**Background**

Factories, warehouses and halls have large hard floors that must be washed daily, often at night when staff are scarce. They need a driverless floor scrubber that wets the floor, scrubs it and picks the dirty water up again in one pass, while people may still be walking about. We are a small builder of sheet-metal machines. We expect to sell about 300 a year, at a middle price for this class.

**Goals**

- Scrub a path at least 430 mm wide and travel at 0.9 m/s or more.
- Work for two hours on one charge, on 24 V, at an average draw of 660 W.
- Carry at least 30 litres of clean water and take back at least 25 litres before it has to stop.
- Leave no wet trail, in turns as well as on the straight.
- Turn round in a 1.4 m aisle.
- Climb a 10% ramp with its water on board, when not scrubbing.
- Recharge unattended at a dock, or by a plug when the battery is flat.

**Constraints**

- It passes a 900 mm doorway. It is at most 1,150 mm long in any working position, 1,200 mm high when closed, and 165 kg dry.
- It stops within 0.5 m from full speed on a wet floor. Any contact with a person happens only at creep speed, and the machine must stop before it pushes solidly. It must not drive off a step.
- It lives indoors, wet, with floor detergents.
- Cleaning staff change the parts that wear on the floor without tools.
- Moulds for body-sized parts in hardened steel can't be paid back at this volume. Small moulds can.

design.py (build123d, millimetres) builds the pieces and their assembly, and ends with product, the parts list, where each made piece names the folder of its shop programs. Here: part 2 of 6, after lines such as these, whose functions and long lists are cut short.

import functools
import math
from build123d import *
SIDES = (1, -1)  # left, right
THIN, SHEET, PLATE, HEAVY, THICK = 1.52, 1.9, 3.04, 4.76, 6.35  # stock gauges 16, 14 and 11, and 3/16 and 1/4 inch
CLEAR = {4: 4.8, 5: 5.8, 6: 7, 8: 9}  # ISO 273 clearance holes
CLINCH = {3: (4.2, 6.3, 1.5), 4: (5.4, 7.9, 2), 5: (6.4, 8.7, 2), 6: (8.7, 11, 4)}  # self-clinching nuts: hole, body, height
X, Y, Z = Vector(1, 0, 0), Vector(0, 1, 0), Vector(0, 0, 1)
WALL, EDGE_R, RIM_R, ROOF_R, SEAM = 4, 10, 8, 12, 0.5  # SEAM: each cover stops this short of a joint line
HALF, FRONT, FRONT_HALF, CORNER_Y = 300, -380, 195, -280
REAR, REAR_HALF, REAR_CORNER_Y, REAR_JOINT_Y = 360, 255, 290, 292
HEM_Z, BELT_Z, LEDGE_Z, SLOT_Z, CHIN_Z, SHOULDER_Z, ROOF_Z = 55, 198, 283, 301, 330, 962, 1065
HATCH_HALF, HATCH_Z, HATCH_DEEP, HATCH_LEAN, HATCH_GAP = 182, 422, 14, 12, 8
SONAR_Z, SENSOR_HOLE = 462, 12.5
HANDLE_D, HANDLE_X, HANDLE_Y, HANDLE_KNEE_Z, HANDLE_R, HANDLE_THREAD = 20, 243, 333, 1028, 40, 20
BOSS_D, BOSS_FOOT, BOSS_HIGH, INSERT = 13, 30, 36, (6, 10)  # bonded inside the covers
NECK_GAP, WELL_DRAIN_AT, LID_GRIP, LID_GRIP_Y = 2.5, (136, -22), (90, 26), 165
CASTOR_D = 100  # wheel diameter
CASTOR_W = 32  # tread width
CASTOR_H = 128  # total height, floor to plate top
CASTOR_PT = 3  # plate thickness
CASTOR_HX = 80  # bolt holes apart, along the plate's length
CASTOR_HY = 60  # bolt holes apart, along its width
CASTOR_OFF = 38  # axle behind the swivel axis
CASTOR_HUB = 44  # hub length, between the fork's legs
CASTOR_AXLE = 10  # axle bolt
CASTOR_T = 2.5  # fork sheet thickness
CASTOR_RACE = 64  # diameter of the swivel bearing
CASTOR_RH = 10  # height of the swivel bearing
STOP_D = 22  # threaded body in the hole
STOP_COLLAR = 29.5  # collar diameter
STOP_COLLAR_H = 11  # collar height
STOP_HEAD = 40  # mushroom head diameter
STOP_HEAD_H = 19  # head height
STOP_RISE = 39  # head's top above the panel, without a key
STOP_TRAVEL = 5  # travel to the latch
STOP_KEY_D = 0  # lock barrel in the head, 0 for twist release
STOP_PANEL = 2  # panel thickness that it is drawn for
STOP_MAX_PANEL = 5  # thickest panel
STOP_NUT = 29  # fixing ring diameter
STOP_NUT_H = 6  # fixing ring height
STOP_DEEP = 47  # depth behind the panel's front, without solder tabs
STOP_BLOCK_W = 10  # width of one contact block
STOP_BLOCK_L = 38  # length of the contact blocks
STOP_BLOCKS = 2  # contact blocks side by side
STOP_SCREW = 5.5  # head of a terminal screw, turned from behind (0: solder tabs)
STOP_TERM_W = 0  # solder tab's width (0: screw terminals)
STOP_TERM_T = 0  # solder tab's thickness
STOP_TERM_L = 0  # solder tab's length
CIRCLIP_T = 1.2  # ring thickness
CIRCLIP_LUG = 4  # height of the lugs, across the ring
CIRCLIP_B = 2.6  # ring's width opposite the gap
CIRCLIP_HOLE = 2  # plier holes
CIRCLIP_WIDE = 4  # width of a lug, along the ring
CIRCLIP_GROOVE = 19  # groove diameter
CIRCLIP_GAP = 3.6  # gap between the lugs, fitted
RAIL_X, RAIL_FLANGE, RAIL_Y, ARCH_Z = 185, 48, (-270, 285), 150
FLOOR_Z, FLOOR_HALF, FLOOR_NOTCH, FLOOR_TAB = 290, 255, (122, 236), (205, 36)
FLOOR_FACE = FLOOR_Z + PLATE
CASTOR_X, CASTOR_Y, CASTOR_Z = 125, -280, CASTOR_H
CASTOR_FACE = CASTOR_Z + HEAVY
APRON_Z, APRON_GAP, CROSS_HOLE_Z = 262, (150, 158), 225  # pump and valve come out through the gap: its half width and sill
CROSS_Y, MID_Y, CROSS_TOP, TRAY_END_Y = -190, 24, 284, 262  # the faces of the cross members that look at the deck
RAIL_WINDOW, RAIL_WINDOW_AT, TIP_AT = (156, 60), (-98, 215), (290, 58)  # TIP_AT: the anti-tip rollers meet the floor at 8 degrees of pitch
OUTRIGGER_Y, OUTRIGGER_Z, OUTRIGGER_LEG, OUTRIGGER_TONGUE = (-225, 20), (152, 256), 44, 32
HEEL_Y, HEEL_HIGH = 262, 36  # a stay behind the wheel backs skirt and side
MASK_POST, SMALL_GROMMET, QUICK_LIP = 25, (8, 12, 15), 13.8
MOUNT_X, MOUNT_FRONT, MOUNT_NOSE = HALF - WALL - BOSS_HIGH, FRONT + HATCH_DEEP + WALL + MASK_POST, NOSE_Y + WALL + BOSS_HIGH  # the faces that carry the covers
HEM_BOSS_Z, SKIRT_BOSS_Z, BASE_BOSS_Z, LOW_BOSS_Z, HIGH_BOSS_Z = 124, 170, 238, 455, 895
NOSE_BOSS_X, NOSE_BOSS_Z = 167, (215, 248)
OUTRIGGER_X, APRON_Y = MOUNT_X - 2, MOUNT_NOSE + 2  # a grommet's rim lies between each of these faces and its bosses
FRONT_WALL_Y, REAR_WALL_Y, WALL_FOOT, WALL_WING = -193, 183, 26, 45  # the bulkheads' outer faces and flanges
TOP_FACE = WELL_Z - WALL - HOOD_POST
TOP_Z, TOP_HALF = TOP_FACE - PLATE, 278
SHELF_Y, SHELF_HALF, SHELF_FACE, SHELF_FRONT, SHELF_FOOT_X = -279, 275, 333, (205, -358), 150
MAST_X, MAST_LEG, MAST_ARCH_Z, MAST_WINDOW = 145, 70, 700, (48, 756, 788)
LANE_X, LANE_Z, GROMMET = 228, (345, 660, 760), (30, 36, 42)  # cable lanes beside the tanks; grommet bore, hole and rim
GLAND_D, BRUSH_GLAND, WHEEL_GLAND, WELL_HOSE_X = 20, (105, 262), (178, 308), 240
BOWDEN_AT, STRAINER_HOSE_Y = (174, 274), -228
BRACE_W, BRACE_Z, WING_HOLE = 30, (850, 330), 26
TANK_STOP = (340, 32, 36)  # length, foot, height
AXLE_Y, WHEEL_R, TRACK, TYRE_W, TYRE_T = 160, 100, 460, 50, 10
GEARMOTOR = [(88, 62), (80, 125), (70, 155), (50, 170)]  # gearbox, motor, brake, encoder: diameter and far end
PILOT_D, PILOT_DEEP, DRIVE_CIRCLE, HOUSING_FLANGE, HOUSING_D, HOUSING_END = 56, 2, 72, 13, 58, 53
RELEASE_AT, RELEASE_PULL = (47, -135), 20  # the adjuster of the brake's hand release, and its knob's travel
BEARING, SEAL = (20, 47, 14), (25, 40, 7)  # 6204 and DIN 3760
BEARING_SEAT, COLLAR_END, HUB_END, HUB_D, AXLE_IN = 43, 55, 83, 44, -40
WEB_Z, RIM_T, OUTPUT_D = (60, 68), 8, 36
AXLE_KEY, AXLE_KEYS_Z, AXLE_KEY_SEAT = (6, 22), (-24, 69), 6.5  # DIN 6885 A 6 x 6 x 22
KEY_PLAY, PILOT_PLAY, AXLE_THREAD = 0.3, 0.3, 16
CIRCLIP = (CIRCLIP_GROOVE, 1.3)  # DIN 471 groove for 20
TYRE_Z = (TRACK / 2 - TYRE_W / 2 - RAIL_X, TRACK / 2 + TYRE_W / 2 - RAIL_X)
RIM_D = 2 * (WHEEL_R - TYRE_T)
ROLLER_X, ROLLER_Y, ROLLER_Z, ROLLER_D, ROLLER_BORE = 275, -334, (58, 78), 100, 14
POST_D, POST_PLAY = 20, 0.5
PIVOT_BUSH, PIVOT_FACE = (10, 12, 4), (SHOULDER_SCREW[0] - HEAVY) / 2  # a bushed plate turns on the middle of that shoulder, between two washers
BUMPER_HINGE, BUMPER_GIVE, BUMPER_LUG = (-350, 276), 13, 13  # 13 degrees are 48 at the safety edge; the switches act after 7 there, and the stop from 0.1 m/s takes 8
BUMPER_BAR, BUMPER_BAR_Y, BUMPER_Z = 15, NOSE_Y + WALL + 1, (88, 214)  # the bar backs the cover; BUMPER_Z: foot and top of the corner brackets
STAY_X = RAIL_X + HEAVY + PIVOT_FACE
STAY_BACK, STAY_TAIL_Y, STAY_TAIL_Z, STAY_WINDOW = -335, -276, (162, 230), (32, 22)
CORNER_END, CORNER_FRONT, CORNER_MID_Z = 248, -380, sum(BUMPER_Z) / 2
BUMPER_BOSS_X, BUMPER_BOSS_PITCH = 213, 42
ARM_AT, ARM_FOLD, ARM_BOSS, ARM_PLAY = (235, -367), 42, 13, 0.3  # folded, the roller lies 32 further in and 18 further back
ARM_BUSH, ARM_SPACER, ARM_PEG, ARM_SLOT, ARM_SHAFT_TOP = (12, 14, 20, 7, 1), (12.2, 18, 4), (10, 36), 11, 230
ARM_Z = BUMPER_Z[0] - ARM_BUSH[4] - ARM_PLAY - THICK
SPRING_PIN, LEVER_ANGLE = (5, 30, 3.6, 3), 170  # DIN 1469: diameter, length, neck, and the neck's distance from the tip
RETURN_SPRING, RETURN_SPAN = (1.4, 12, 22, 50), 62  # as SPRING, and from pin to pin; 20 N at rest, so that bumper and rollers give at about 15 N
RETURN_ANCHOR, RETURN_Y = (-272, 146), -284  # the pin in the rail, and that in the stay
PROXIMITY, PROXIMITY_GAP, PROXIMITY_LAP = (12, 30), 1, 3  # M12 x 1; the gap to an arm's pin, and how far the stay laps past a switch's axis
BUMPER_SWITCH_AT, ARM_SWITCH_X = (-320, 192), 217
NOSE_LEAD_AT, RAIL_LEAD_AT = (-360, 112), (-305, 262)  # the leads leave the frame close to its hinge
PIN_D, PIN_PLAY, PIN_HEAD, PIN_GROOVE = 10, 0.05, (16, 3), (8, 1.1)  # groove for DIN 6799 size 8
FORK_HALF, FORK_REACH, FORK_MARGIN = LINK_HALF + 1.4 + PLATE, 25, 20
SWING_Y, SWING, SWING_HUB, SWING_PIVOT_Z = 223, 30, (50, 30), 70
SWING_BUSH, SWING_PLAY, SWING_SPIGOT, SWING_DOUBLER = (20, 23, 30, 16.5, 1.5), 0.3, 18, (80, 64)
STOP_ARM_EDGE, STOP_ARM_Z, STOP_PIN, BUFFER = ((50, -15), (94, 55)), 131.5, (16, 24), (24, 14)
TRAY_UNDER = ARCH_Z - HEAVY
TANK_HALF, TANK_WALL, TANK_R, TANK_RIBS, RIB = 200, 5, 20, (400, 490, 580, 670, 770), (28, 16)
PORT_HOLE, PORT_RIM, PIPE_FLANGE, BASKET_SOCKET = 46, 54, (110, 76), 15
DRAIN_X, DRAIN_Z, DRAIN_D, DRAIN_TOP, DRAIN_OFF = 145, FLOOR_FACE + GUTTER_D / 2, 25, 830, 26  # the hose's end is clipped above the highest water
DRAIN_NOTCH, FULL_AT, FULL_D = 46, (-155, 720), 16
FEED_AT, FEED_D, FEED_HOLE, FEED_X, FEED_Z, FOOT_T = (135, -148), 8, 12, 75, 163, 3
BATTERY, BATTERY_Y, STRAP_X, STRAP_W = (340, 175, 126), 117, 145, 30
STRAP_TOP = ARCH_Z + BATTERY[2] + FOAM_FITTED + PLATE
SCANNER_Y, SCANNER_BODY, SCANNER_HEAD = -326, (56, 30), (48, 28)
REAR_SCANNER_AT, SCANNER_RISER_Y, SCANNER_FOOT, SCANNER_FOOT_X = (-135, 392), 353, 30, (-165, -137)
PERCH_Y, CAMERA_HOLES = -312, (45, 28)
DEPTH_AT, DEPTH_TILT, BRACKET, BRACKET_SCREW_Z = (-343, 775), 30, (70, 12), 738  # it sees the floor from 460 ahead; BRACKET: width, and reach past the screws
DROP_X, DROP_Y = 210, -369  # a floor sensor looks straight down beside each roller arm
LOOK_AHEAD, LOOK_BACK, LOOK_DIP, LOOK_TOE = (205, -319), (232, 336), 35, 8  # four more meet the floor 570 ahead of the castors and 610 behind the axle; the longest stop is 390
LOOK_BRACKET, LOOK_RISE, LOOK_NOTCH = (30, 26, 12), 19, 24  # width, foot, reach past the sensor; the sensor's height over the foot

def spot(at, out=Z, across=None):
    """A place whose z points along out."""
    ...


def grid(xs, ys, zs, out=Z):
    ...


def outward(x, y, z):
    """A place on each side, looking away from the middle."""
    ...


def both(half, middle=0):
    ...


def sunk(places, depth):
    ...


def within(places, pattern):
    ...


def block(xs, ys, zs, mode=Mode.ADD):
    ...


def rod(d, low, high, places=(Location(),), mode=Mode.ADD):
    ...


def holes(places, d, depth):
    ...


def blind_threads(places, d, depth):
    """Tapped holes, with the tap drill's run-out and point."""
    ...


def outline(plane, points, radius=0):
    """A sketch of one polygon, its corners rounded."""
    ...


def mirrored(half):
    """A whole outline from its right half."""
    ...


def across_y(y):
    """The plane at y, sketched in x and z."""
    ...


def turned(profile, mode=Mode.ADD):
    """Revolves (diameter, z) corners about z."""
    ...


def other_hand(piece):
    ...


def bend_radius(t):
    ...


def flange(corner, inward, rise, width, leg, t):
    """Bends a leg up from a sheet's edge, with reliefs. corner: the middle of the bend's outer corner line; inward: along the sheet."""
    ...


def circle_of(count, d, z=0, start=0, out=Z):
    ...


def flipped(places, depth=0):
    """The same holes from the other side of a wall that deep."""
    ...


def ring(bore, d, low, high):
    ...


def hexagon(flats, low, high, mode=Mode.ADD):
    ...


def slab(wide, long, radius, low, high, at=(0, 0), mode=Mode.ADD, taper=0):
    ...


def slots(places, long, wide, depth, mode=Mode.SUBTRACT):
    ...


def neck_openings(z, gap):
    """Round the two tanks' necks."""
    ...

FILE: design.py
def make_castor_fork():
    top, axle = -CASTOR_PT - CASTOR_RH, CASTOR_D / 2 - CASTOR_H
    with BuildPart() as fork:
        with BuildSketch(Plane.YZ):  # bent sheet: a crown and two legs
            with Locations((0, top - CASTOR_H)):
                RectangleRounded(CASTOR_HUB + 2 * CASTOR_T, 2 * CASTOR_H, 2.5 * CASTOR_T)
                RectangleRounded(CASTOR_HUB, 2 * CASTOR_H - 2 * CASTOR_T, 1.5 * CASTOR_T, mode=Mode.SUBTRACT)
        extrude(amount=2 * CASTOR_D, both=True)
        with BuildSketch(Plane.XZ):  # outline from the side
            with Locations((-CASTOR_OFF, axle)):
                Circle(1.3 * CASTOR_AXLE)
            with Locations((0, top - CASTOR_RH / 2)):
                Rectangle(CASTOR_RACE, CASTOR_RH)
            make_hull()
        extrude(amount=CASTOR_D, both=True, mode=Mode.INTERSECT)
        with Locations((0, 0, top)):  # lower ball race
            Cone(CASTOR_RACE / 2, 0.46 * CASTOR_RACE, 0.5 * CASTOR_RH, align=(Align.CENTER, Align.CENTER, Align.MIN))
        with Locations((0, 0, top)):
            Cylinder(CASTOR_AXLE / 2 + 1.1, 3 * CASTOR_RH, mode=Mode.SUBTRACT)
        with Locations(Location((-CASTOR_OFF, 0, axle), (90, 0, 0))):
            Cylinder(CASTOR_AXLE / 2, CASTOR_HUB + 2 * CASTOR_T + 1.6 * CASTOR_AXLE)
        for side in (-1, 1):  # bolt head and nut
            with BuildSketch(Plane((-CASTOR_OFF, side * (CASTOR_HUB / 2 + CASTOR_T), axle), (1, 0, 0), (0, side, 0))):
                RegularPolygon(0.8 * CASTOR_AXLE, 6, major_radius=False)
            extrude(amount=0.65 * CASTOR_AXLE)
    return fork.part


def make_castor_wheel():
    with BuildPart() as wheel:
        with Locations(Location((-CASTOR_OFF, 0, CASTOR_D / 2 - CASTOR_H), (90, 0, 0))):
            Cylinder(CASTOR_D / 2, CASTOR_W)
        fillet(wheel.edges().filter_by(GeomType.CIRCLE), 0.16 * CASTOR_W)
        for side in (-1, 1):
            with Locations(Location((-CASTOR_OFF, side * CASTOR_W / 2, CASTOR_D / 2 - CASTOR_H), (90, 0, 0))):
                Cylinder(0.38 * CASTOR_D, 0.06 * CASTOR_W, mode=Mode.SUBTRACT)  # the rim lies in from the tread
                Cylinder(0.33 * CASTOR_D, 0.6 * CASTOR_W, mode=Mode.SUBTRACT)
        with Locations(Location((-CASTOR_OFF, 0, CASTOR_D / 2 - CASTOR_H), (90, 0, 0))):
            Cylinder(0.9 * CASTOR_AXLE + 2, CASTOR_HUB - 0.4)
            Cylinder(CASTOR_AXLE / 2 + 0.1, 2 * CASTOR_HUB, mode=Mode.SUBTRACT)
    return wheel.part


def make_stop_body():
    with BuildPart() as body:
        Cylinder(STOP_COLLAR / 2, STOP_COLLAR_H, align=(Align.CENTER, Align.CENTER, Align.MIN))
        fillet(body.edges().group_by(Axis.Z)[-1], 1.2)
        Cylinder(STOP_D / 2, STOP_MAX_PANEL + STOP_NUT_H + 2, rotation=(180, 0, 0), align=(Align.CENTER, Align.CENTER, Align.MIN))
        with Locations((0, 0, STOP_COLLAR_H)):
            Cylinder(0.41 * STOP_D + 0.15, 2 * STOP_TRAVEL + 2, mode=Mode.SUBTRACT)  # the head's stem slides here
    return body.part


def make_stop_head():
    with BuildPart() as head:
        with Locations((0, 0, STOP_RISE - STOP_HEAD_H / 2)):
            Cylinder(STOP_HEAD / 2, STOP_HEAD_H)
        fillet(head.edges().group_by(Axis.Z)[-1], 0.5 * STOP_HEAD_H)
        fillet(head.edges().group_by(Axis.Z)[0], 1.5)
        with Locations((0, 0, STOP_COLLAR_H - 0.8)):
            Cylinder(0.41 * STOP_D, STOP_RISE - STOP_COLLAR_H - 2, align=(Align.CENTER, Align.CENTER, Align.MIN))
        if STOP_KEY_D:
            with Locations((0, 0, STOP_RISE - 1)):
                Cylinder(STOP_KEY_D / 2, 5, align=(Align.CENTER, Align.CENTER, Align.MIN))
            with Locations((0, 0, STOP_RISE + 4)):
                Box(2, 0.55 * STOP_KEY_D, 6, mode=Mode.SUBTRACT)  # keyway
        else:
            with BuildSketch(Plane.XY.offset(STOP_RISE)):  # arrows that show the way to turn
                for a in (0, 120, 240):
                    SlotArc(CenterArc((0, 0), 0.19 * STOP_HEAD, a, 60), 0.035 * STOP_HEAD)
                    with Locations(Location((0.19 * STOP_HEAD * math.cos(math.radians(a)), 0.19 * STOP_HEAD * math.sin(math.radians(a)), 0), (0, 0, a + 30))):
                        RegularPolygon(0.07 * STOP_HEAD, 3)
            extrude(amount=-0.7, mode=Mode.SUBTRACT)
    return head.part


def make_stop_nut():
    with BuildPart() as nut:
        with Locations((0, 0, -STOP_PANEL - STOP_NUT_H / 2)):
            Cylinder(STOP_NUT / 2, STOP_NUT_H)
            with PolarLocations(STOP_NUT / 2, 12):
                Cylinder(0.05 * STOP_NUT, STOP_NUT_H, mode=Mode.SUBTRACT)
            Cylinder(STOP_D / 2, STOP_NUT_H, mode=Mode.SUBTRACT)
    return nut.part


def make_stop_contacts():
    top = -STOP_MAX_PANEL - STOP_NUT_H - 2
    with BuildPart() as contacts:
        with Locations((0, 0, top - 3)):
            Box(STOP_COLLAR, STOP_COLLAR, 6)  # coupling on the body's end
        fillet(contacts.edges().filter_by(Axis.Z), 2)
        with Locations((0, 0, (top - 6 - STOP_DEEP) / 2)):
            with GridLocations(STOP_BLOCK_W, 0, STOP_BLOCKS, 1):
                Box(STOP_BLOCK_W - 0.3, STOP_BLOCK_L, STOP_DEEP + top - 6)
        if STOP_SCREW:
            with GridLocations(STOP_BLOCK_W, STOP_BLOCK_L, STOP_BLOCKS, 2):
                with Locations((0, 0, 8 - STOP_DEEP)):
                    Box(4.5, 12, 4.5, mode=Mode.SUBTRACT)  # the wire goes in at the block's end
            with GridLocations(STOP_BLOCK_W, STOP_BLOCK_L - 10, STOP_BLOCKS, 2):
                with Locations((0, 0, -STOP_DEEP)):
                    Cylinder(STOP_SCREW / 2 + 0.5, 6, mode=Mode.SUBTRACT)
                with Locations((0, 0, 2.2 - STOP_DEEP)):
                    Cylinder(STOP_SCREW / 2, 2.4)  # terminal screw, sunk
                with Locations((0, 0, 1 - STOP_DEEP)):
                    Box(STOP_SCREW, 1, 1.6, mode=Mode.SUBTRACT)
        else:
            with Locations((0, 0, -STOP_DEEP - STOP_TERM_L / 2)):
                with GridLocations(STOP_BLOCK_W, STOP_BLOCK_L - 1.6 * STOP_TERM_W, STOP_BLOCKS, 2):
                    Box(STOP_TERM_W, STOP_TERM_T, STOP_TERM_L)
    return contacts.part


def make_circlip_ring():
    inner = CIRCLIP_GROOVE / 2  # it sits on the groove's floor
    across = CIRCLIP_GAP / 2 + CIRCLIP_WIDE / 2  # from the middle to a plier hole
    with BuildPart() as ring:
        with BuildSketch() as flat:
            with Locations((0, 0.2 * CIRCLIP_B)):
                Circle(inner + 0.8 * CIRCLIP_B)  # off centre: the ring thins towards its lugs
            with Locations((-across, -0.6 * inner), (across, -0.6 * inner)):
                Rectangle(CIRCLIP_WIDE, inner + CIRCLIP_LUG, align=(Align.CENTER, Align.MAX))
            Circle(inner + CIRCLIP_LUG, mode=Mode.INTERSECT)
            Circle(inner, mode=Mode.SUBTRACT)
            Rectangle(CIRCLIP_GAP, inner + 2 * CIRCLIP_LUG, align=(Align.CENTER, Align.MAX), mode=Mode.SUBTRACT)
            fillet(flat.vertices(), 0.15 * CIRCLIP_B)
            down = math.sqrt((inner + CIRCLIP_LUG - CIRCLIP_HOLE) ** 2 - across**2)
            with Locations((-across, -down), (across, -down)):
                Circle(CIRCLIP_HOLE / 2, mode=Mode.SUBTRACT)  # for the pliers
        extrude(amount=CIRCLIP_T)
    return ring.part


# ---------------------------------------------------------------- chassis and inner frame

CASTORS = [spot((x, CASTOR_Y, CASTOR_Z), Z, -Y) for x in both(CASTOR_X)]
CASTOR_BOLTS = within(CASTORS, grid(both(CASTOR_HX / 2), both(CASTOR_HY / 2), [HEAVY]))
OUTRIGGERS = [spot((s * OUTRIGGER_X, y, 0), s * X, s * Y) for s in SIDES for y in OUTRIGGER_Y]
HEEL_STAYS = [spot((s * (RAIL_X + HEAVY), HEEL_Y, BELT_Z), s * X, Y) for s in SIDES]
FLOOR_SCREWS = grid(both(RAIL_X + 32), (-155, 0, 155), [FLOOR_FACE + SHEET])
WALL_ROWS = (FRONT_WALL_Y - 14, REAR_WALL_Y + 14)
FOOT_SCREWS = grid((-178, 0, 178), WALL_ROWS, [FLOOR_FACE + SHEET])
TOP_SCREWS = grid((-205, 130, 205), WALL_ROWS, [TOP_Z - SHEET], -Z)
SHELF_SCREWS = grid([s * x for s in SIDES for x in both(25, SHELF_FOOT_X)], [SHELF_Y + 17], [FLOOR_FACE + SHEET])
MAST_SCREWS = grid(both(MAST_X), [MOUNT_FRONT + 17], [SHELF_FACE + SHEET]) + grid(both(MAST_X - 40), [MOUNT_FRONT + 17], [TOP_Z - SHEET], -Z)
REAR_SCREWS = grid(both(FLOOR_TAB[0]), [REAR], (FLOOR_FACE + 20, TOP_Z - 20), Y)
HOOD_POSTS = grid(both(132), (-160, 168), [TOP_FACE])
HANDLE_SCREWS = grid(both(HANDLE_X), [HANDLE_Y], [TOP_Z - HEAVY], -Z)
WALL_GROMMETS = [grid(both(LANE_X), [y], LANE_Z, out) for y, out in ((FRONT_WALL_Y, -Y), (REAR_WALL_Y, Y))]
FLOOR_GROMMETS = grid(both(60), [-247], [FLOOR_FACE])
RAIL_GROMMET = spot((RAIL_X + HEAVY, STRAINER_HOSE_Y, FEED_Z), X)
BOWDEN_GROMMETS = grid(both(BOWDEN_AT[0]), BOWDEN_AT[1:], [FLOOR_FACE])
CROSS_GROMMETS = grid(both(FEED_X), [CROSS_Y], [CROSS_HOLE_Z], Y)
TOP_GROMMET = Pos(WELL_HOSE_X - 11, WELL_DRAIN_AT[1], TOP_FACE)
GLANDS = grid(both(BRUSH_GLAND[0]), [CROSS_Y - PLATE], BRUSH_GLAND[1:], -Y) + grid(both(WHEEL_GLAND[0]), WHEEL_GLAND[1:], [FLOOR_FACE])
BRACE_ENDS = [Vector(0, y, z) for y, z in zip((FRONT_WALL_Y - WING_HOLE, REAR_WALL_Y + WING_HOLE), BRACE_Z)]
BRACES = [spot(sum(BRACE_ENDS, Vector()) / 2 + X * s * MOUNT_X, s * X, BRACE_ENDS[1] - BRACE_ENDS[0]) for s in SIDES]
BRACE_SCREWS = [spot(end + X * s * (MOUNT_X + HEAVY), s * X) for end in BRACE_ENDS for s in SIDES]
MASK_POSTS = grid(both(HATCH_HALF - 32), [MOUNT_FRONT], [CHIN_Z + 32], -Y)
MASK_SCREWS = sunk(MASK_POSTS, -MASK_POST - WALL)  # behind the hatch; with these two out, the mask pulls off its studs
MASK_GROMMETS = grid(both(MAST_X), [MOUNT_FRONT], (LOW_BOSS_Z, HIGH_BOSS_Z), -Y)
HAND_SIGNS = (("Left", 1), ("Right", -1))
SCREWED = {  # by cover: the face of each boss that takes a screw, and the way it looks
    f"{hand} side": grid([s * MOUNT_X], [FRONT_WALL_Y - WING_HOLE], [HIGH_BOSS_Z], -s * X)
    + grid([s * MOUNT_X], [REAR_WALL_Y + WING_HOLE], (LOW_BOSS_Z, HIGH_BOSS_Z), -s * X) for hand, s in HAND_SIGNS}
STUDDED = {  # likewise for ball studs; the skirts pull off by hand
    **{f"{hand} side": grid([s * MOUNT_X], OUTRIGGER_Y, [BASE_BOSS_Z], -s * X) for hand, s in HAND_SIGNS},
    **{f"{hand} skirt": grid([s * MOUNT_X], OUTRIGGER_Y, (HEM_BOSS_Z, SKIRT_BOSS_Z), -s * X) for hand, s in HAND_SIGNS}}
NOSE_STUDDED = {  # and so do these, which uncover pump and valve
    "Bumper": grid(both(BUMPER_BOSS_X), [MOUNT_NOSE], both(BUMPER_BOSS_PITCH / 2, CORNER_MID_Z), Y),
    "Base cover": grid(both(NOSE_BOSS_X), [MOUNT_NOSE], NOSE_BOSS_Z, Y)}
BOSSES = {cover: SCREWED.get(cover, []) + STUDDED[cover] for cover in STUDDED} | NOSE_STUDDED | {"Front mask": flipped(MASK_GROMMETS, FRONT + WALL + BOSS_HIGH - MOUNT_FRONT)}
ALL_BOSSES, SIDE_STUDS, NOSE_STUDS = (sum(table.values(), []) for table in (BOSSES, STUDDED, NOSE_STUDDED))
SIDE_GROMMETS, BUMPER_GROMMETS, BASE_GROMMETS = (flipped(places, OUTRIGGER_X - MOUNT_X) for places in (SIDE_STUDS, *NOSE_STUDDED.values()))
CORNER_GROMMETS = BUMPER_GROMMETS + grid(both(DROP_X), [APRON_Y], NOSE_LEAD_AT[1:], -Y)
SMALL_GROMMETS = SIDE_GROMMETS + BOWDEN_GROMMETS + CORNER_GROMMETS
NOSE_GROMMETS = BASE_GROMMETS + outward(RAIL_X + HEAVY, *RAIL_LEAD_AT) + outward(STAY_X + HEAVY, *NOSE_LEAD_AT)[:1]
COVER_SCREWS = sunk(sum(SCREWED.values(), []), -SHEET)


def clinch_holes(sheet, t):
    for d, places in CLINCHED[sheet].items():
        holes(places, CLINCH[d][0], t)


def rail_corners():
    """From the nose along the lower edge to the tail, in y and z."""
    rear, (tip_y, tip_z), nose = RAIL_Y[1], TIP_AT, BUMPER_HINGE[0] - BUMPER_LUG
    return [(nose + 6, FLOOR_Z), (nose, FLOOR_Z - 6), (nose, APRON_Z + 5), (APRON_Y, APRON_Z - 10), (APRON_Y, CASTOR_FACE),
            (CROSS_Y, CASTOR_FACE), (CROSS_Y + 18, ARCH_Z - 8), (AXLE_Y - 76, ARCH_Z - 8), (AXLE_Y - 46, 52), (AXLE_Y + 46, 52),
            (tip_y - 15, tip_z - 18), (tip_y + 15, tip_z - 18), (tip_y + 15, tip_z + 14), (rear, ARCH_Z - 12), (rear, FLOOR_Z)]


@functools.cache
def side_rail():
    front, rear = RAIL_Y
    with BuildPart(mode=Mode.PRIVATE) as rail:
        extrude(outline(Plane.YZ.offset(RAIL_X), rail_corners()), HEAVY)
        flange((RAIL_X, (front + rear) / 2, FLOOR_Z), -Z, X, rear - front, RAIL_FLANGE, HEAVY)
        holes(sunk(AXLES[:1], -HEAVY), PILOT_D + 0.4, HEAVY)
        holes(within(AXLES[:1], circle_of(4, DRIVE_CIRCLE, HEAVY, 45)), CLEAR[6], HEAVY)
        holes(TIP_POSTS[:1], CLEAR[8], HEAVY)
        slots([spot((RAIL_X + HEAVY, *RAIL_WINDOW_AT), X)], *RAIL_WINDOW, HEAVY)  # reaches the link pins
        holes(BUMPER_PIVOTS, 8, HEAVY)
        holes(BUMPER_STOPS, STOP_PIN[0] + 0.3, HEAVY)
        holes(BUMPER_SWITCHES, PROXIMITY[0], HEAVY)
        holes(sunk(RAIL_PINS, -HEAVY), SPRING_PIN[0], HEAVY)
        holes(NOSE_GROMMETS[4:6], SMALL_GROMMET[1] + 0.2, HEAVY)
        clinch_holes("Left rail", HEAVY)
    return rail.part


def make_left_rail():
    with BuildPart() as rail:
        add(side_rail())
        holes([RAIL_GROMMET], GROMMET[1], HEAVY)
        holes(sunk(STRAINER_WASHERS, FOOT_T), 4, HEAVY)
    return rail.part


def make_right_rail():
    return other_hand(side_rail())


def make_castor_beam():
    flush, (half, sill) = RAIL_X + HEAVY, APRON_GAP  # flush with the rails where the bumper's stays swing past
    with BuildPart() as beam:
        extrude(outline(Plane.XY.offset(CASTOR_Z), mirrored([(flush, APRON_Y), (flush, CASTOR_Y - 10), (RAIL_X + 16, CASTOR_Y), (RAIL_X + 16, CROSS_Y)])), HEAVY)
        flange((0, APRON_Y, CASTOR_Z), Y, Z, 2 * RAIL_X - 1, APRON_Z - CASTOR_Z, HEAVY)
        extrude(outline(across_y(APRON_Y), mirrored([(half, sill), (half, FLOOR_Z)]), 10), HEAVY, Y, mode=Mode.SUBTRACT)
        holes(CASTOR_BOLTS, CLEAR[8], HEAVY)
        holes(sunk(WATER_WASHERS, FOOT_T), 4, HEAVY)
        holes(BASE_GROMMETS, SMALL_GROMMET[1], HEAVY)
    return beam.part


def make_front_cross_member():
    with BuildPart() as member:
        block(both(RAIL_X), (CROSS_Y - PLATE, CROSS_Y), (CASTOR_FACE, CROSS_TOP))
        block(both(FORK_HALF + 4), both(10, CROSS_Y), (CROSS_HOLE_Z + 10, CROSS_TOP), Mode.SUBTRACT)  # the deck's crank swings in here
        holes(CROSS_GROMMETS, GROMMET[1], PLATE)
        holes(GLANDS, GLAND_D + 0.5, PLATE)
    return member.part


def make_mid_cross_member():
    with BuildPart() as member:
        block(both(RAIL_X), (MID_Y, MID_Y + HEAVY), (ARCH_Z, FLOOR_Z - 0.5))
        for x in both(STRAP_X):  # the battery straps hook in here
            block(both(STRAP_W / 2 + 0.5, x), both(10, MID_Y), (STRAP_TOP - 5, STRAP_TOP), Mode.SUBTRACT)
    return member.part


def make_battery_tray():
    with BuildPart() as tray:
        block(both(RAIL_X), (MID_Y - 6, TRAY_END_Y), (TRAY_UNDER, ARCH_Z))
        holes([spot((0, SWING_Y, ARCH_Z))], SWING_SPIGOT + 0.3, HEAVY)
        holes(SWING_STOPS, STOP_PIN[0] + 0.3, HEAVY)
        clinch_holes("Battery tray", HEAVY)
    return tray.part


def make_outrigger():
    (low, high), half = OUTRIGGER_Z, OUTRIGGER_TONGUE / 2
    web = half - OUTRIGGER_LEG
    with BuildPart() as outrigger:
        block((web, web + PLATE), OUTRIGGER_Z, (RAIL_X + HEAVY - OUTRIGGER_X, 0))
        flange((web, (low + high) / 2, 0), -Z, X, high - low, OUTRIGGER_LEG, PLATE)
        block(both(half), (HEM_BOSS_Z - half, low), (-PLATE, 0))
        holes(grid([0], (HEM_BOSS_Z, SKIRT_BOSS_Z, BASE_BOSS_Z), [0]), SMALL_GROMMET[1], PLATE)
    return outrigger.part


def make_heel_stay():
    with BuildPart() as stay:
        block((0, PLATE), both(HEEL_HIGH / 2), (0, HALF - WALL - 1 - RAIL_X - HEAVY))
    return stay.part


def make_floor_plate():
    """Unbroken over the battery: leaks run off its sides, outboard of the rails."""
    notch_half, notch_y = FLOOR_NOTCH
    rear, tab_end = REAR - WALL, REAR_HALF - 12
    with BuildPart() as floor:
        extrude(outline(Plane.XY.offset(FLOOR_Z), mirrored([(FLOOR_HALF, SHELF_Y), (FLOOR_HALF, REAR_CORNER_Y), (tab_end, rear - 30), (tab_end, rear), (notch_half, rear), (notch_half, notch_y)])), PLATE)
        for s in SIDES:
            flange((s * FLOOR_TAB[0], rear, FLOOR_Z), -Y, Z, FLOOR_TAB[1], 36, PLATE)  # upward, so that the battery slides out beneath
        holes(sunk(FLOOR_SCREWS, SHEET), CLEAR[6] + 0.5, PLATE)
        clinch_holes("Floor plate", PLATE)
        holes(GLANDS, GLAND_D + 0.5, PLATE)
        holes(FLOOR_GROMMETS + flipped([FEED_PORT]), GROMMET[1], PLATE)
        holes(BOWDEN_GROMMETS, SMALL_GROMMET[1], PLATE)
    return floor.part


def make_tank_stop():
    (long, foot, high), face = TANK_STOP, TANK_HALF + 2
    with BuildPart() as stop:
        block((face, face + foot), both(long / 2), (FLOOR_FACE, FLOOR_FACE + SHEET))
        flange((face, 0, FLOOR_FACE), X, Z, long, high, SHEET)
        holes(FLOOR_SCREWS, CLEAR[6] + 0.5, SHEET)
    return stop.part


def make_brace():
    long = (BRACE_ENDS[1] - BRACE_ENDS[0]).length
    with BuildPart() as brace:
        slots([Pos(0, 0, HEAVY)], long + BRACE_W, BRACE_W, HEAVY, Mode.ADD)
        holes(grid(both(long / 2), [0], [HEAVY]), CLEAR[6] + 0.5, HEAVY)
    return brace.part


def bulkhead(y, out):
    """A pan whose flanges look away from the tanks."""
    back, high = y - out.Y * SHEET, TOP_Z - FLOOR_FACE
    block(both(MOUNT_X), (back, y), (FLOOR_FACE, TOP_Z))
    for s, z in ((1, FLOOR_FACE), (-1, TOP_Z)):
        flange((0, back, z), s * Z, out, 2 * MOUNT_X - 20, WALL_FOOT, SHEET)
        flange((s * MOUNT_X, back, FLOOR_FACE + high / 2), -s * X, out, high - 20, WALL_WING, SHEET)
        for x in both(MOUNT_X):
            block(both(10, x), both(SHEET, y), both(10, z), Mode.SUBTRACT)
    holes(FOOT_SCREWS + TOP_SCREWS, CLEAR[5] + 0.5, SHEET)
    holes(COVER_SCREWS, CLEAR[6], SHEET)
    holes(WALL_GROMMETS[out.Y > 0], GROMMET[1], SHEET)


def make_front_bulkhead():
    with BuildPart() as wall:
        bulkhead(FRONT_WALL_Y, -Y)
        holes([LEVEL_SENSOR], SENSOR_HOLE, SHEET)
        clinch_holes("Front bulkhead", SHEET)
    return wall.part


def make_rear_bulkhead():
    with BuildPart() as wall:
        bulkhead(REAR_WALL_Y, Y)
        holes([FAN, INLET], PORT_RIM + 4, SHEET)
        holes([FULL_GROMMET], GROMMET[1], SHEET)
        holes([spot((DRAIN_X, REAR_WALL_Y, DRAIN_Z), Y)], DRAIN_NOTCH, SHEET)
        block(both(DRAIN_NOTCH / 2, DRAIN_X), (DIRTY_BACK, REAR), (FLOOR_Z, DRAIN_Z), Mode.SUBTRACT)
        clinch_holes("Rear bulkhead", SHEET)
    return wall.part


def make_top_plate():
    rear, side = REAR - WALL, (CORNER_Y + 20, REAR_CORNER_Y + 14)
    with BuildPart() as top:
        extrude(outline(Plane.XY.offset(TOP_Z), mirrored([(FRONT_HALF, MOUNT_FRONT), (TOP_HALF, side[0]), (TOP_HALF, side[1]), (REAR_HALF - 10, rear)])), PLATE)
        flange((0, rear, TOP_FACE), -Y, -Z, 440, 36, PLATE)
        for s in SIDES:
            flange((s * TOP_HALF, sum(side) / 2, TOP_FACE), -s * X, -Z, side[1] - side[0], 32, PLATE)
        extrude(neck_openings(TOP_Z, NECK_GAP), PLATE, mode=Mode.SUBTRACT)
        slots(grid(both(150), (-262, 262), [TOP_FACE]), 190, 76, PLATE)  # for hands and cables
        clinch_holes("Top plate", PLATE)
        holes([TOP_GROMMET], GROMMET[1], PLATE)
        holes(sunk(HANDLE_SCREWS, HEAVY), CLEAR[8] + 1.5, PLATE)
    return top.part


def make_handle_plate():
    with BuildPart() as plate:
        slab(2 * (HANDLE_X + 14), 36, 10, TOP_Z - HEAVY, TOP_Z, (0, HANDLE_Y - 4))
        holes(HANDLE_SCREWS, CLEAR[8] + 1.5, HEAVY)
    return plate.part


def make_slot_shelf():
    """The ceiling and back wall of the scanner's slot."""
    back, under = SHELF_Y + SHEET, SHELF_FACE - SHEET
    with BuildPart() as shelf:
        block(both(SHELF_HALF), (SHELF_Y, back), (FLOOR_FACE, SHELF_FACE))
        flange((0, back, SHELF_FACE), -Z, -Y, 2 * SHELF_HALF, 14, SHEET)
        extrude(outline(Plane.XY.offset(under), mirrored([SHELF_FRONT, (SHELF_HALF, back - 14)])), SHEET)
        for x in both(SHELF_FOOT_X):
            flange((x, SHELF_Y, FLOOR_FACE), Z, Y, 80, 28, SHEET)
        holes(SHELF_SCREWS, CLEAR[5], SHEET)
        holes([SCANNER], SCANNER_HEAD[0] + 1, SHEET)
        for foot in LOOK_FEET[:2]:  # the floor sensors look out through the slot
            slots([foot * spot((0, -2 * LOOK_NOTCH, 0), Z, Y)], 4 * LOOK_NOTCH, LOOK_NOTCH, SHEET)
        clinch_holes("Slot shelf", SHEET)
    return shelf.part


def make_sensor_frame():
    inner, outer = MAST_X - MAST_LEG / 2, MAST_X + MAST_LEG / 2
    with BuildPart() as frame:
        extrude(outline(across_y(MOUNT_FRONT + SHEET), mirrored([(inner - 30, MAST_ARCH_Z), (inner, MAST_ARCH_Z - 30), (inner, SHELF_FACE), (outer, SHELF_FACE), (outer, TOP_Z)])), SHEET)
        flange((0, MOUNT_FRONT, TOP_Z), -Z, Y, 2 * outer, 28, SHEET)
        for x in both(MAST_X):
            flange((x, MOUNT_FRONT, SHELF_FACE), Z, Y, MAST_LEG, 28, SHEET)
        holes(MAST_SCREWS + BRACKET_SCREWS, CLEAR[4], SHEET)
        holes(MASK_GROMMETS, SMALL_GROMMET[1], SHEET)
        clinch_holes("Sensor frame", SHEET)
        half, low, high = MAST_WINDOW
        extrude(outline(across_y(MOUNT_FRONT + SHEET), mirrored([(half, low), (half, high)]), 2), SHEET, mode=Mode.SUBTRACT)
    return frame.part


def make_camera_bracket():
    """Leans the depth camera toward the floor."""
    (wide, reach), (y, z), tilt, face = BRACKET, DEPTH_AT, math.radians(DEPTH_TILT), MOUNT_FRONT + SHEET
    knee, foot = z - (face - y) / math.tan(tilt), BRACKET_SCREW_Z - reach
    tips = [(DEPTH_CAMERA * Pos(0, reach, depth)).position for depth in (0, -SHEET)]
    with BuildPart() as bracket:
        section = [(face, foot), (face, knee), *((tip.Y, tip.Z) for tip in tips), (face + SHEET, knee + SHEET * math.tan(tilt / 2)), (face + SHEET, foot)]
        extrude(outline(Plane.YZ, section), wide / 2, both=True)
        inner, outer = bracket.edges().filter_by(Axis.X).sort_by(Axis.Z)[2:4]
        fillet(outer, bend_radius(SHEET) + SHEET)
        fillet(bracket.edges().sort_by_distance(inner.center())[0], bend_radius(SHEET))
        holes(CAMERA_SCREWS[:2], CLEAR[4], SHEET)
        holes([DEPTH_CAMERA], 14, SHEET)
        clinch_holes("Camera bracket", SHEET)
    return bracket.part


def make_sensor_tab():
    """Leans a floor sensor toward the floor far ahead or behind."""
    (wide, foot, reach), dip = LOOK_BRACKET, math.radians(LOOK_DIP)
    knee = LOOK_RISE * math.tan(dip)
    tips = [(LOOK_SEAT * Pos(0, reach, depth)).position for depth in (0, -SHEET)]
    crook = (knee + SHEET * math.tan(math.pi / 4 - dip / 2), SHEET)
    with BuildPart() as tab:
        extrude(outline(Plane.YZ, [(knee + foot, 0), (knee, 0), *((tip.Y, tip.Z) for tip in tips), crook, (knee + foot, SHEET)]), wide / 2, both=True)
        fillet(tab.edges().sort_by_distance((0, knee, 0))[0], bend_radius(SHEET) + SHEET)
        fillet(tab.edges().sort_by_distance((0, *crook))[0], bend_radius(SHEET))
        holes([LOOK_SEAT], SENSOR_HOLE, SHEET)
    return tab.part


def make_scanner_bracket():
    """Holds the rear scanner out through the rear panel, level with the front one."""
    (x, y), wide = REAR_SCANNER_AT, SCANNER_BODY[0] + 30
    face = SCANNER_RISER_Y - PLATE
    with BuildPart() as bracket:
        block(both(wide / 2, x), (face, SCANNER_RISER_Y), (FLOOR_FACE, SHELF_FACE))
        flange((x, SCANNER_RISER_Y, FLOOR_FACE), Z, -Y, wide, SCANNER_FOOT, PLATE)
        flange((x, face, SHELF_FACE), -Z, Y, wide, y + SCANNER_BODY[0] / 2 + 6 - face, PLATE)
        fillet(bracket.edges().filter_by(Axis.Z).group_by(Axis.Y)[-1], 10)
        holes([REAR_SCANNER], SCANNER_HEAD[0] + 1, PLATE)
        holes(SCANNER_FOOT_SCREWS, CLEAR[5], PLATE)
        clinch_holes("Scanner bracket", PLATE)
    return bracket.part


def make_camera_perch():
    with BuildPart() as perch:
        block(both(24), (PERCH_Y, PERCH_Y + SHEET), (TOP_FACE, PROW_CAMERA.position.Z + 16))
        flange((0, PERCH_Y, TOP_FACE), Z, Y, 48, 28, SHEET)
        holes(PERCH_SCREWS + CAMERA_SCREWS[2:], CLEAR[4], SHEET)
        holes([PROW_CAMERA], 14, SHEET)
    return perch.part

def make_battery_strap():
    back = BATTERY_Y + BATTERY[1] / 2
    with BuildPart() as strap:
        block(both(STRAP_W / 2), (back, back + PLATE), (ARCH_Z, STRAP_TOP))
        flange((0, back + PLATE, STRAP_TOP), -Z, -Y, STRAP_W, back + PLATE - MID_Y + 4, PLATE)
        flange((0, back, ARCH_Z), Z, Y, STRAP_W, 34, PLATE)
        holes([Pos(-STRAP_X, 0) * STRAP_SCREWS[0]], CLEAR[6], PLATE)
    return strap.part


def grommet(bore, hole, rim, t):
    with BuildPart() as piece:
        turned([(bore, 2), (rim - 2, 2), (rim, 0), (hole, 0), (hole, -t), (rim, -t), (rim - 2, -t - 2), (bore, -t - 2)])
    return piece.part


def make_wall_grommet():
    return grommet(*GROMMET, SHEET)


def make_plate_grommet():
    return grommet(*GROMMET, PLATE)


def make_apron_grommet():
    return grommet(*GROMMET, HEAVY)


def make_mask_grommet():
    return grommet(*SMALL_GROMMET, SHEET)


def quick_grommet(t):
    """Pushed in straight from one side: a cone leads its lip through the plate. The stud in its bore then locks it."""
    bore, hole, rim = SMALL_GROMMET
    with BuildPart() as piece:
        turned([(bore, 2), (rim - 2, 2), (rim, 0), (hole, 0), (hole, -t), (QUICK_LIP, -t), (hole - 0.5, -t - 2), (bore, -t - 2)])
    return piece.part


def make_small_grommet():
    return quick_grommet(PLATE)


def make_nose_grommet():
    return quick_grommet(HEAVY)


def make_mask_stud():
    neck = SMALL_GROMMET[0]
    with BuildPart() as stud:
        turned([(0, -8), (5, -8), (5, 0), (neck, 0), (neck, 7), (neck + 1.8, 9), (neck + 1.8, 11), (5, 15), (0, 15)])
        hexagon(3, 12, 15, Mode.SUBTRACT)
    return stud.part


def make_cable_gland():
    with BuildPart() as gland:
        turned([(0, -10), (GLAND_D, -10), (GLAND_D, 0), (23, 0), (23, 17), (15, 22), (0, 22)])
        hexagon(24, 0, 5)
        rod(8.4, -10, 22, mode=Mode.SUBTRACT)
    return gland.part


def make_edge_trim():
    half, y = FLOOR_NOTCH
    with BuildPart() as trim:
        block(both(half - 4), (y - 8, y + 2), (FLOOR_Z - 1.5, FLOOR_FACE + 1.5))
        block(both(half), (y - 8, y), (FLOOR_Z, FLOOR_FACE), Mode.SUBTRACT)
    return trim.part


# ---------------------------------------------------------------- drive wheels and corner rollers

AXLES = [spot((s * RAIL_X, AXLE_Y, WHEEL_R), s * X, Y) for s in SIDES]
BEARINGS = within(AXLES, [Pos(0, 0, BEARING_SEAT - BEARING[2]), Pos(0, 0, -PILOT_DEEP)])
AXLE_KEYS = [spot((AXLE_KEY_SEAT, 0, z), X, Z) for z in AXLE_KEYS_Z]
CASTOR_CENTRE = Pos(-CASTOR_OFF, 0, CASTOR_D / 2 - CASTOR_H)
CORNER_POSTS = grid(both(ROLLER_X), [ROLLER_Y], [ARM_Z], -Z)
TIP_POSTS = [spot((s * RAIL_X, *TIP_AT), -s * X) for s in SIDES]
CORNER_STAND, ROLLER_HIGH = ARM_Z - ROLLER_Z[1], ROLLER_Z[1] - ROLLER_Z[0]


def keyway(width, reach, low, high):
    block((0, reach), both(width / 2), (low, high), Mode.SUBTRACT)


def groove(root, width, low):
    turned([(root, low), (2 * root, low), (2 * root, low + width), (root, low + width)], Mode.SUBTRACT)


def key(width, long):
    with BuildPart() as piece:
        slots([Pos(0, 0, width)], long, width, width, Mode.ADD)
    return piece.part


def make_axle_key():
    return key(*AXLE_KEY)


def make_wheel_gearmotor():
    with BuildPart() as case:
        for d, end in GEARMOTOR:
            rod(d, -end, 0)
        block((30, 50), both(12), (-95, -65))  # socket
        rod(10, 30, RELEASE_AT[0], [spot((0, 0, RELEASE_AT[1]), X)])  # takes the Bowden cable
        holes([Location()], PILOT_D, PILOT_DEEP + PILOT_PLAY)
        holes([Location()], OUTPUT_D + 0.1, 4.1 - AXLE_IN)
        holes(circle_of(4, DRIVE_CIRCLE, 0, 45), 6, 14)
    return case.part


def make_wheel_gearmotor_output():
    with BuildPart() as output:
        turned([(BEARING[0], AXLE_IN - 4), (OUTPUT_D, AXLE_IN - 4), (OUTPUT_D, -6), (BEARING[0] + 2, -6), (BEARING[0], -7)])
        keyway(AXLE_KEY[0], AXLE_KEY_SEAT + AXLE_KEY[0] + KEY_PLAY, AXLE_IN - 4, 0)
    return output.part


def housing_profile():
    """Outside and bore, each from the inner end outward."""
    low, pilot, rim = -PILOT_DEEP, PILOT_D - 0.05, GEARMOTOR[0][0]
    return ([(pilot - 1, low), (pilot, low + 0.5), (pilot, HEAVY), (rim, HEAVY), (rim, HOUSING_FLANGE), (HOUSING_D, HOUSING_FLANGE), (HOUSING_D, HOUSING_END - 1), (HOUSING_D - 2, HOUSING_END)],
            [(BEARING[1] + 1, low), (BEARING[1], low + 0.5), (BEARING[1], BEARING_SEAT), (SEAL[1], BEARING_SEAT), (SEAL[1], HOUSING_END - 0.5), (SEAL[1] + 1, HOUSING_END)])


def revolved(profile):
    outside, bore = profile
    turned(outside + (bore[::-1] or [(0, outside[-1][1]), (0, outside[0][1])]))


def eased(d, low, high, edge):
    """A round face with a chamfer at each end; a bore's edge is negative."""
    return [(d - 2 * edge, low), (d, low + abs(edge)), (d, high - abs(edge)), (d - 2 * edge, high)]


def make_bearing_housing():
    with BuildPart() as housing:
        revolved(housing_profile())
        holes(circle_of(4, DRIVE_CIRCLE, HOUSING_FLANGE, 45), 6.6, HOUSING_FLANGE - HEAVY)
    return housing.part


def spacer_profile():
    long = BEARING_SEAT + PILOT_DEEP - 2 * BEARING[2]
    return eased(BEARING[1] - 0.2, 0, long, 0.3), eased(41, 0, long, -0.3)


def make_bearing_spacer():
    with BuildPart() as spacer:
        revolved(spacer_profile())
    return spacer.part


def make_bearing_inner_ring():
    return ring(BEARING[0], 28.6, 0, BEARING[2])


def make_bearing_outer_ring():
    return ring(28.8, BEARING[1], 0, BEARING[2])


def make_axle_seal():
    bore, d, wide = SEAL
    with BuildPart() as seal:
        turned([(bore, 1), (bore + 3, 1), (bore + 5, wide - 2), (d - 4, wide - 2), (d - 4, 0), (d, 0), (d, wide), (bore + 2, wide), (bore, 3)])
    return seal.part


def axle_profile():
    d, end = BEARING[0], HUB_END - 0.5
    return [(d - 2, AXLE_IN), (d, AXLE_IN + 1), (d, BEARING_SEAT), (SEAL[0] - 1, BEARING_SEAT), (SEAL[0], BEARING_SEAT + 1.5), (SEAL[0], COLLAR_END), (d, COLLAR_END), (d, end - 1), (d - 2, end)], []


def make_axle():
    with BuildPart() as axle:
        revolved(axle_profile())
        groove(*CIRCLIP, -PILOT_DEEP - CIRCLIP[1])
        slots(AXLE_KEYS, AXLE_KEY[1], AXLE_KEY[0], -AXLE_KEY[0])
        blind_threads([Pos(0, 0, HUB_END - 0.5)], 8, AXLE_THREAD)
    return axle.part


def wheel_section(stock=0):
    """The dished centre with its draft; stock lies on the faces that are turned."""
    (low, high), (inner, outer), rim = TYRE_Z, WEB_Z, RIM_D - 2 * RIM_T
    lean = 1.5 * bool(stock)
    return [(0, COLLAR_END - stock), (HUB_D - stock, COLLAR_END - stock), (HUB_D + 1, inner - 2), (HUB_D + 6, inner), (rim - 8, inner), (rim - 2, inner - 3), (rim + 0.05 * stock, low - stock), (RIM_D + 2 * stock - lean, low - stock),
            (RIM_D + 2 * stock + lean, outer), (RIM_D + 2 * stock, high + stock), (rim + 2 * stock, high + stock), (rim - 4, outer), (HUB_D + 7, outer), (HUB_D + 1, outer + 3),
            (HUB_D - 0.08 * stock, HUB_END + stock), (0, HUB_END + stock)]


def make_wheel_centre():
    with BuildPart() as centre:
        turned(wheel_section())
        turned([(0, COLLAR_END), *eased(BEARING[0], COLLAR_END, HUB_END, -0.6), (0, HUB_END)], Mode.SUBTRACT)
        keyway(AXLE_KEY[0], AXLE_KEY_SEAT + AXLE_KEY[0] + KEY_PLAY, COLLAR_END, HUB_END)
    return centre.part


def make_tyre():
    with BuildPart() as tyre:
        rod(2 * WHEEL_R, *TYRE_Z)
        fillet(tyre.edges().filter_by(GeomType.CIRCLE), 6)
        rod(RIM_D, *TYRE_Z, mode=Mode.SUBTRACT)
    return tyre.part


def post_profile(stand):
    journal, end = ROLLER_BORE - 0.15, stand + ROLLER_HIGH + POST_PLAY / 2
    return [(POST_D - 1, 0), (POST_D, 0.5), (POST_D, stand - POST_PLAY / 2), (journal, stand - POST_PLAY / 2), (journal, end - 0.5), (journal - 1, end)], [(8.5, 0), (8.5, end)]


def roller_profile(d):
    return eased(d, 0, ROLLER_HIGH, 4), eased(ROLLER_BORE, 0, ROLLER_HIGH, -0.6)


def make_corner_post():
    with BuildPart() as post:
        revolved(post_profile(CORNER_STAND))
    return post.part


def make_corner_roller():
    with BuildPart() as roller:
        revolved(roller_profile(ROLLER_D))
    return roller.part


# ---------------------------------------------------------------- bumper frame and roller arms

def neck_of(pin):
    """Where a spring hooks on."""
    return (pin * Pos(0, 0, SPRING_PIN[1] - SPRING_PIN[3])).position


def spanned(pin, start, way):
    """The pair of pins that lies along way from start, a spring's span from pin."""
    aside = (neck_of(start) - neck_of(pin)).length
    return outward(*(start.position + way * math.sqrt(RETURN_SPAN**2 - aside**2)))


BUMPER_PIVOTS, BUMPER_SWITCHES = (outward(RAIL_X + HEAVY, *point) for point in (BUMPER_HINGE, BUMPER_SWITCH_AT))
BUMPER_STAYS = [Location(), Pos(-2 * STAY_X - HEAVY, 0)]
BUFFER_Z = STAY_TAIL_Z[0] - BUFFER[0] / 2  # the stay's tail rests on the buffer, and its back ends the stroke there
BUFFER_Y = BUMPER_HINGE[0] + (STAY_BACK + BUFFER[0] / 2 - BUMPER_HINGE[0]) / math.cos(math.radians(BUMPER_GIVE)) + (BUMPER_HINGE[1] - BUFFER_Z) * math.tan(math.radians(BUMPER_GIVE))
BUMPER_STOPS = flipped(outward(RAIL_X, BUFFER_Y, BUFFER_Z))
CORNER_BRACKETS = [Pos(0, 0, CORNER_MID_Z) * Rot(0, turn, 0) for turn in (0, 180)]
DROP_SENSORS = [spot((x, DROP_Y, BUMPER_Z[0]), -Z, Y) for x in both(DROP_X)]
ARM_PEGS = grid(both(CORNER_END - ARM_PEG[0] / 2), [APRON_Y + PLATE + ARM_PEG[0] / 2], [ARM_Z])
ARM_REACH, PEG_REACH = (Vector(place.position.X, place.position.Y) - Vector(ARM_AT) for place in (CORNER_POSTS[0], ARM_PEGS[0]))
ROLLER_ARMS = [spot((s * ARM_AT[0], ARM_AT[1], ARM_Z + THICK / 2), s * Z, (s * ARM_REACH.X, ARM_REACH.Y, 0)) for s in SIDES]
ARM_SHAFTS = [Pos(s * ARM_AT[0], ARM_AT[1]) * Rot(0, 0, 90 + s * (LEVER_ANGLE - 90)) for s in SIDES]
ARM_BUSHES = within(ARM_SHAFTS, [spot((0, 0, z), way) for z, way in zip(BUMPER_Z, (-Z, Z))])
CROSS_PINS = grid([-ARM_BUSH[0] / 2], [0], (CORNER_MID_Z, BUMPER_Z[1] + ARM_BUSH[4] + ARM_SPACER[2] + SPRING_PIN[0] / 2 + 0.1), X)  # the switch sees the lower; the upper carries the shaft and takes its spring
TARGET_PINS, LEVER_PINS = (within(ARM_SHAFTS, [place]) for place in CROSS_PINS)
ARM_SWITCH_Y = (TARGET_PINS[0] * Pos(0, 0, SPRING_PIN[1])).position.Y + SPRING_PIN[0] / 2 + PROXIMITY_GAP
ARM_SWITCHES, ARM_SWITCH_SEATS = (grid(both(ARM_SWITCH_X), [y], [CORNER_MID_Z], -Y) for y in (ARM_SWITCH_Y, APRON_Y))
RAIL_PINS = outward(RAIL_X, *RETURN_ANCHOR)
TAIL_PINS = spanned(RAIL_PINS[0], spot((STAY_X, RETURN_Y, RETURN_ANCHOR[1]), X), Z)
STAY_PINS = spanned(LEVER_PINS[0], spot((STAY_X, *tuple(neck_of(LEVER_PINS[0]))[1:]), X), Y)
SPRING_PINS = RAIL_PINS + STAY_PINS + TAIL_PINS + LEVER_PINS + TARGET_PINS
RETURN_FITTED = RETURN_SPAN + SPRING_PIN[2]  # the hooks pass round the necks
RETURN_SPRINGS = [spot(neck_of(fixed), neck_of(moved) - neck_of(fixed)) * Pos(0, 0, -SPRING_PIN[2] / 2) for fixed, moved in zip(RAIL_PINS + STAY_PINS, TAIL_PINS + LEVER_PINS)]


def make_bumper_bar():
    with BuildPart() as bar:
        block(both(STAY_X), both(BUMPER_BAR / 2), both(BUMPER_BAR / 2))
    return bar.part


def make_bumper_stay():
    (y, z), foot, (under, over) = BUMPER_HINGE, BUMPER_Z[0], STAY_TAIL_Z
    lug = [(y + u, z + v) for u, v in mirrored([(BUMPER_LUG, 5), (5, BUMPER_LUG)])]
    side = [(BUMPER_BAR_Y, foot), (STAY_BACK, foot), (STAY_BACK, under), (STAY_TAIL_Y - 8, under), (STAY_TAIL_Y, (under + over) / 2), (STAY_TAIL_Y, over), (STAY_BACK + 7, over),
            *lug, (CORNER_FRONT, BUMPER_Z[1]), (CORNER_FRONT, foot + BUMPER_BAR + 5), (BUMPER_BAR_Y, foot + BUMPER_BAR)]
    with BuildPart() as stay:
        extrude(outline(Plane.YZ.offset(STAY_X), side, 2), HEAVY)
        with BuildSketch(Plane.YZ.offset(STAY_X)):  # the switch in the rail drops out when this window reaches it
            with Locations(Pos(*BUMPER_SWITCH_AT) * Pos(-PROXIMITY_LAP - STAY_WINDOW[0] / 2, -3)):
                RectangleRounded(*STAY_WINDOW, 4)
        extrude(amount=HEAVY, mode=Mode.SUBTRACT)
        holes(outward(STAY_X + HEAVY, y, z), PIVOT_BUSH[1], HEAVY)
        holes(sunk(STAY_PINS + TAIL_PINS, -HEAVY), SPRING_PIN[0], HEAVY)
        holes(NOSE_GROMMETS[6:], SMALL_GROMMET[1] + 0.2, HEAVY)
    return stay.part


def make_corner_bracket():
    """A channel; turned over, it serves the other side."""
    root, back, half = STAY_X + HEAVY, APRON_Y + PLATE, BUMPER_Z[1] - CORNER_MID_Z
    with BuildPart() as bracket:
        block((root, CORNER_END), (APRON_Y, back), both(half))
        for s in SIDES:
            flange(((root + CORNER_END) / 2, back, s * half), -s * Z, -Y, CORNER_END - root, back - CORNER_FRONT, PLATE)
            holes([spot((*ARM_AT, s * half), s * Z)], ARM_BUSH[1], PLATE)
            holes([spot((DROP_X, DROP_Y, s * half), s * Z)], SENSOR_HOLE, PLATE)
        chamfer(bracket.edges().filter_by(Axis.Z).group_by(Axis.Y)[0].group_by(Axis.X)[-1], 7)
        holes(within([CORNER_BRACKETS[0].inverse()], BUMPER_GROMMETS) + grid([DROP_X], [APRON_Y], both(CORNER_MID_Z - NOSE_LEAD_AT[1]), -Y), SMALL_GROMMET[1] + 0.2, PLATE)
        holes([spot((ARM_SWITCH_X, APRON_Y, 0), -Y)], PROXIMITY[0], PLATE)
    return bracket.part


def make_arm_peg():
    with BuildPart() as peg:
        rod(ARM_PEG[0], 0, ARM_PEG[1])
    return peg.part


def make_roller_arm():
    """The ends of its slot meet the peg."""
    radius, rest = PEG_REACH.length, ARM_REACH.get_angle(PEG_REACH)
    short = math.degrees((ARM_SLOT - ARM_PEG[0]) / 2 / radius)
    lobes = [(X * radius).rotate(Axis.Z, angle) for angle in (rest - ARM_FOLD, rest)]
    with BuildPart() as arm:
        with BuildSketch():
            Polygon((0, 0), (lobes[0].X, lobes[0].Y), (ARM_REACH.length, 0), (lobes[1].X, lobes[1].Y), align=None)
            offset(amount=ARM_BOSS)
            SlotArc(CenterArc((0, 0), radius, rest - ARM_FOLD + short, ARM_FOLD - 2 * short, mode=Mode.PRIVATE), ARM_SLOT, mode=Mode.SUBTRACT)
        extrude(amount=THICK / 2, both=True)
        holes([Pos(0, 0, THICK / 2)], ARM_BUSH[0], THICK)
        holes([Pos(ARM_REACH.length, 0, THICK / 2)], CLEAR[8], THICK)
    return arm.part


def arm_shaft_profile():
    """Its foot is welded into the arm from below."""
    return eased(ARM_BUSH[0] - PIN_PLAY, ARM_Z, ARM_SHAFT_TOP, 1), []


def make_arm_shaft():
    with BuildPart() as shaft:
        revolved(arm_shaft_profile())
        holes(flipped(CROSS_PINS), SPRING_PIN[0], ARM_BUSH[0])
    return shaft.part


def make_arm_bush():
    return flanged_bush(*ARM_BUSH)


def make_spring_pin():
    d, long, neck, end = SPRING_PIN
    with BuildPart() as piece:
        revolved((eased(d, 0, long, 0.5), []))
        groove(neck, 2, long - end - 1)
    return piece.part


def make_return_spring():  # the room that coils and hooks take
    wire, outer = RETURN_SPRING[:2]
    return ring(outer - 2 * wire, outer, 0, RETURN_FITTED)


def make_proximity_switch():
    with BuildPart() as switch:
        revolved((eased(PROXIMITY[0], -PROXIMITY[1], 0, 0.5), []))
    return switch.part
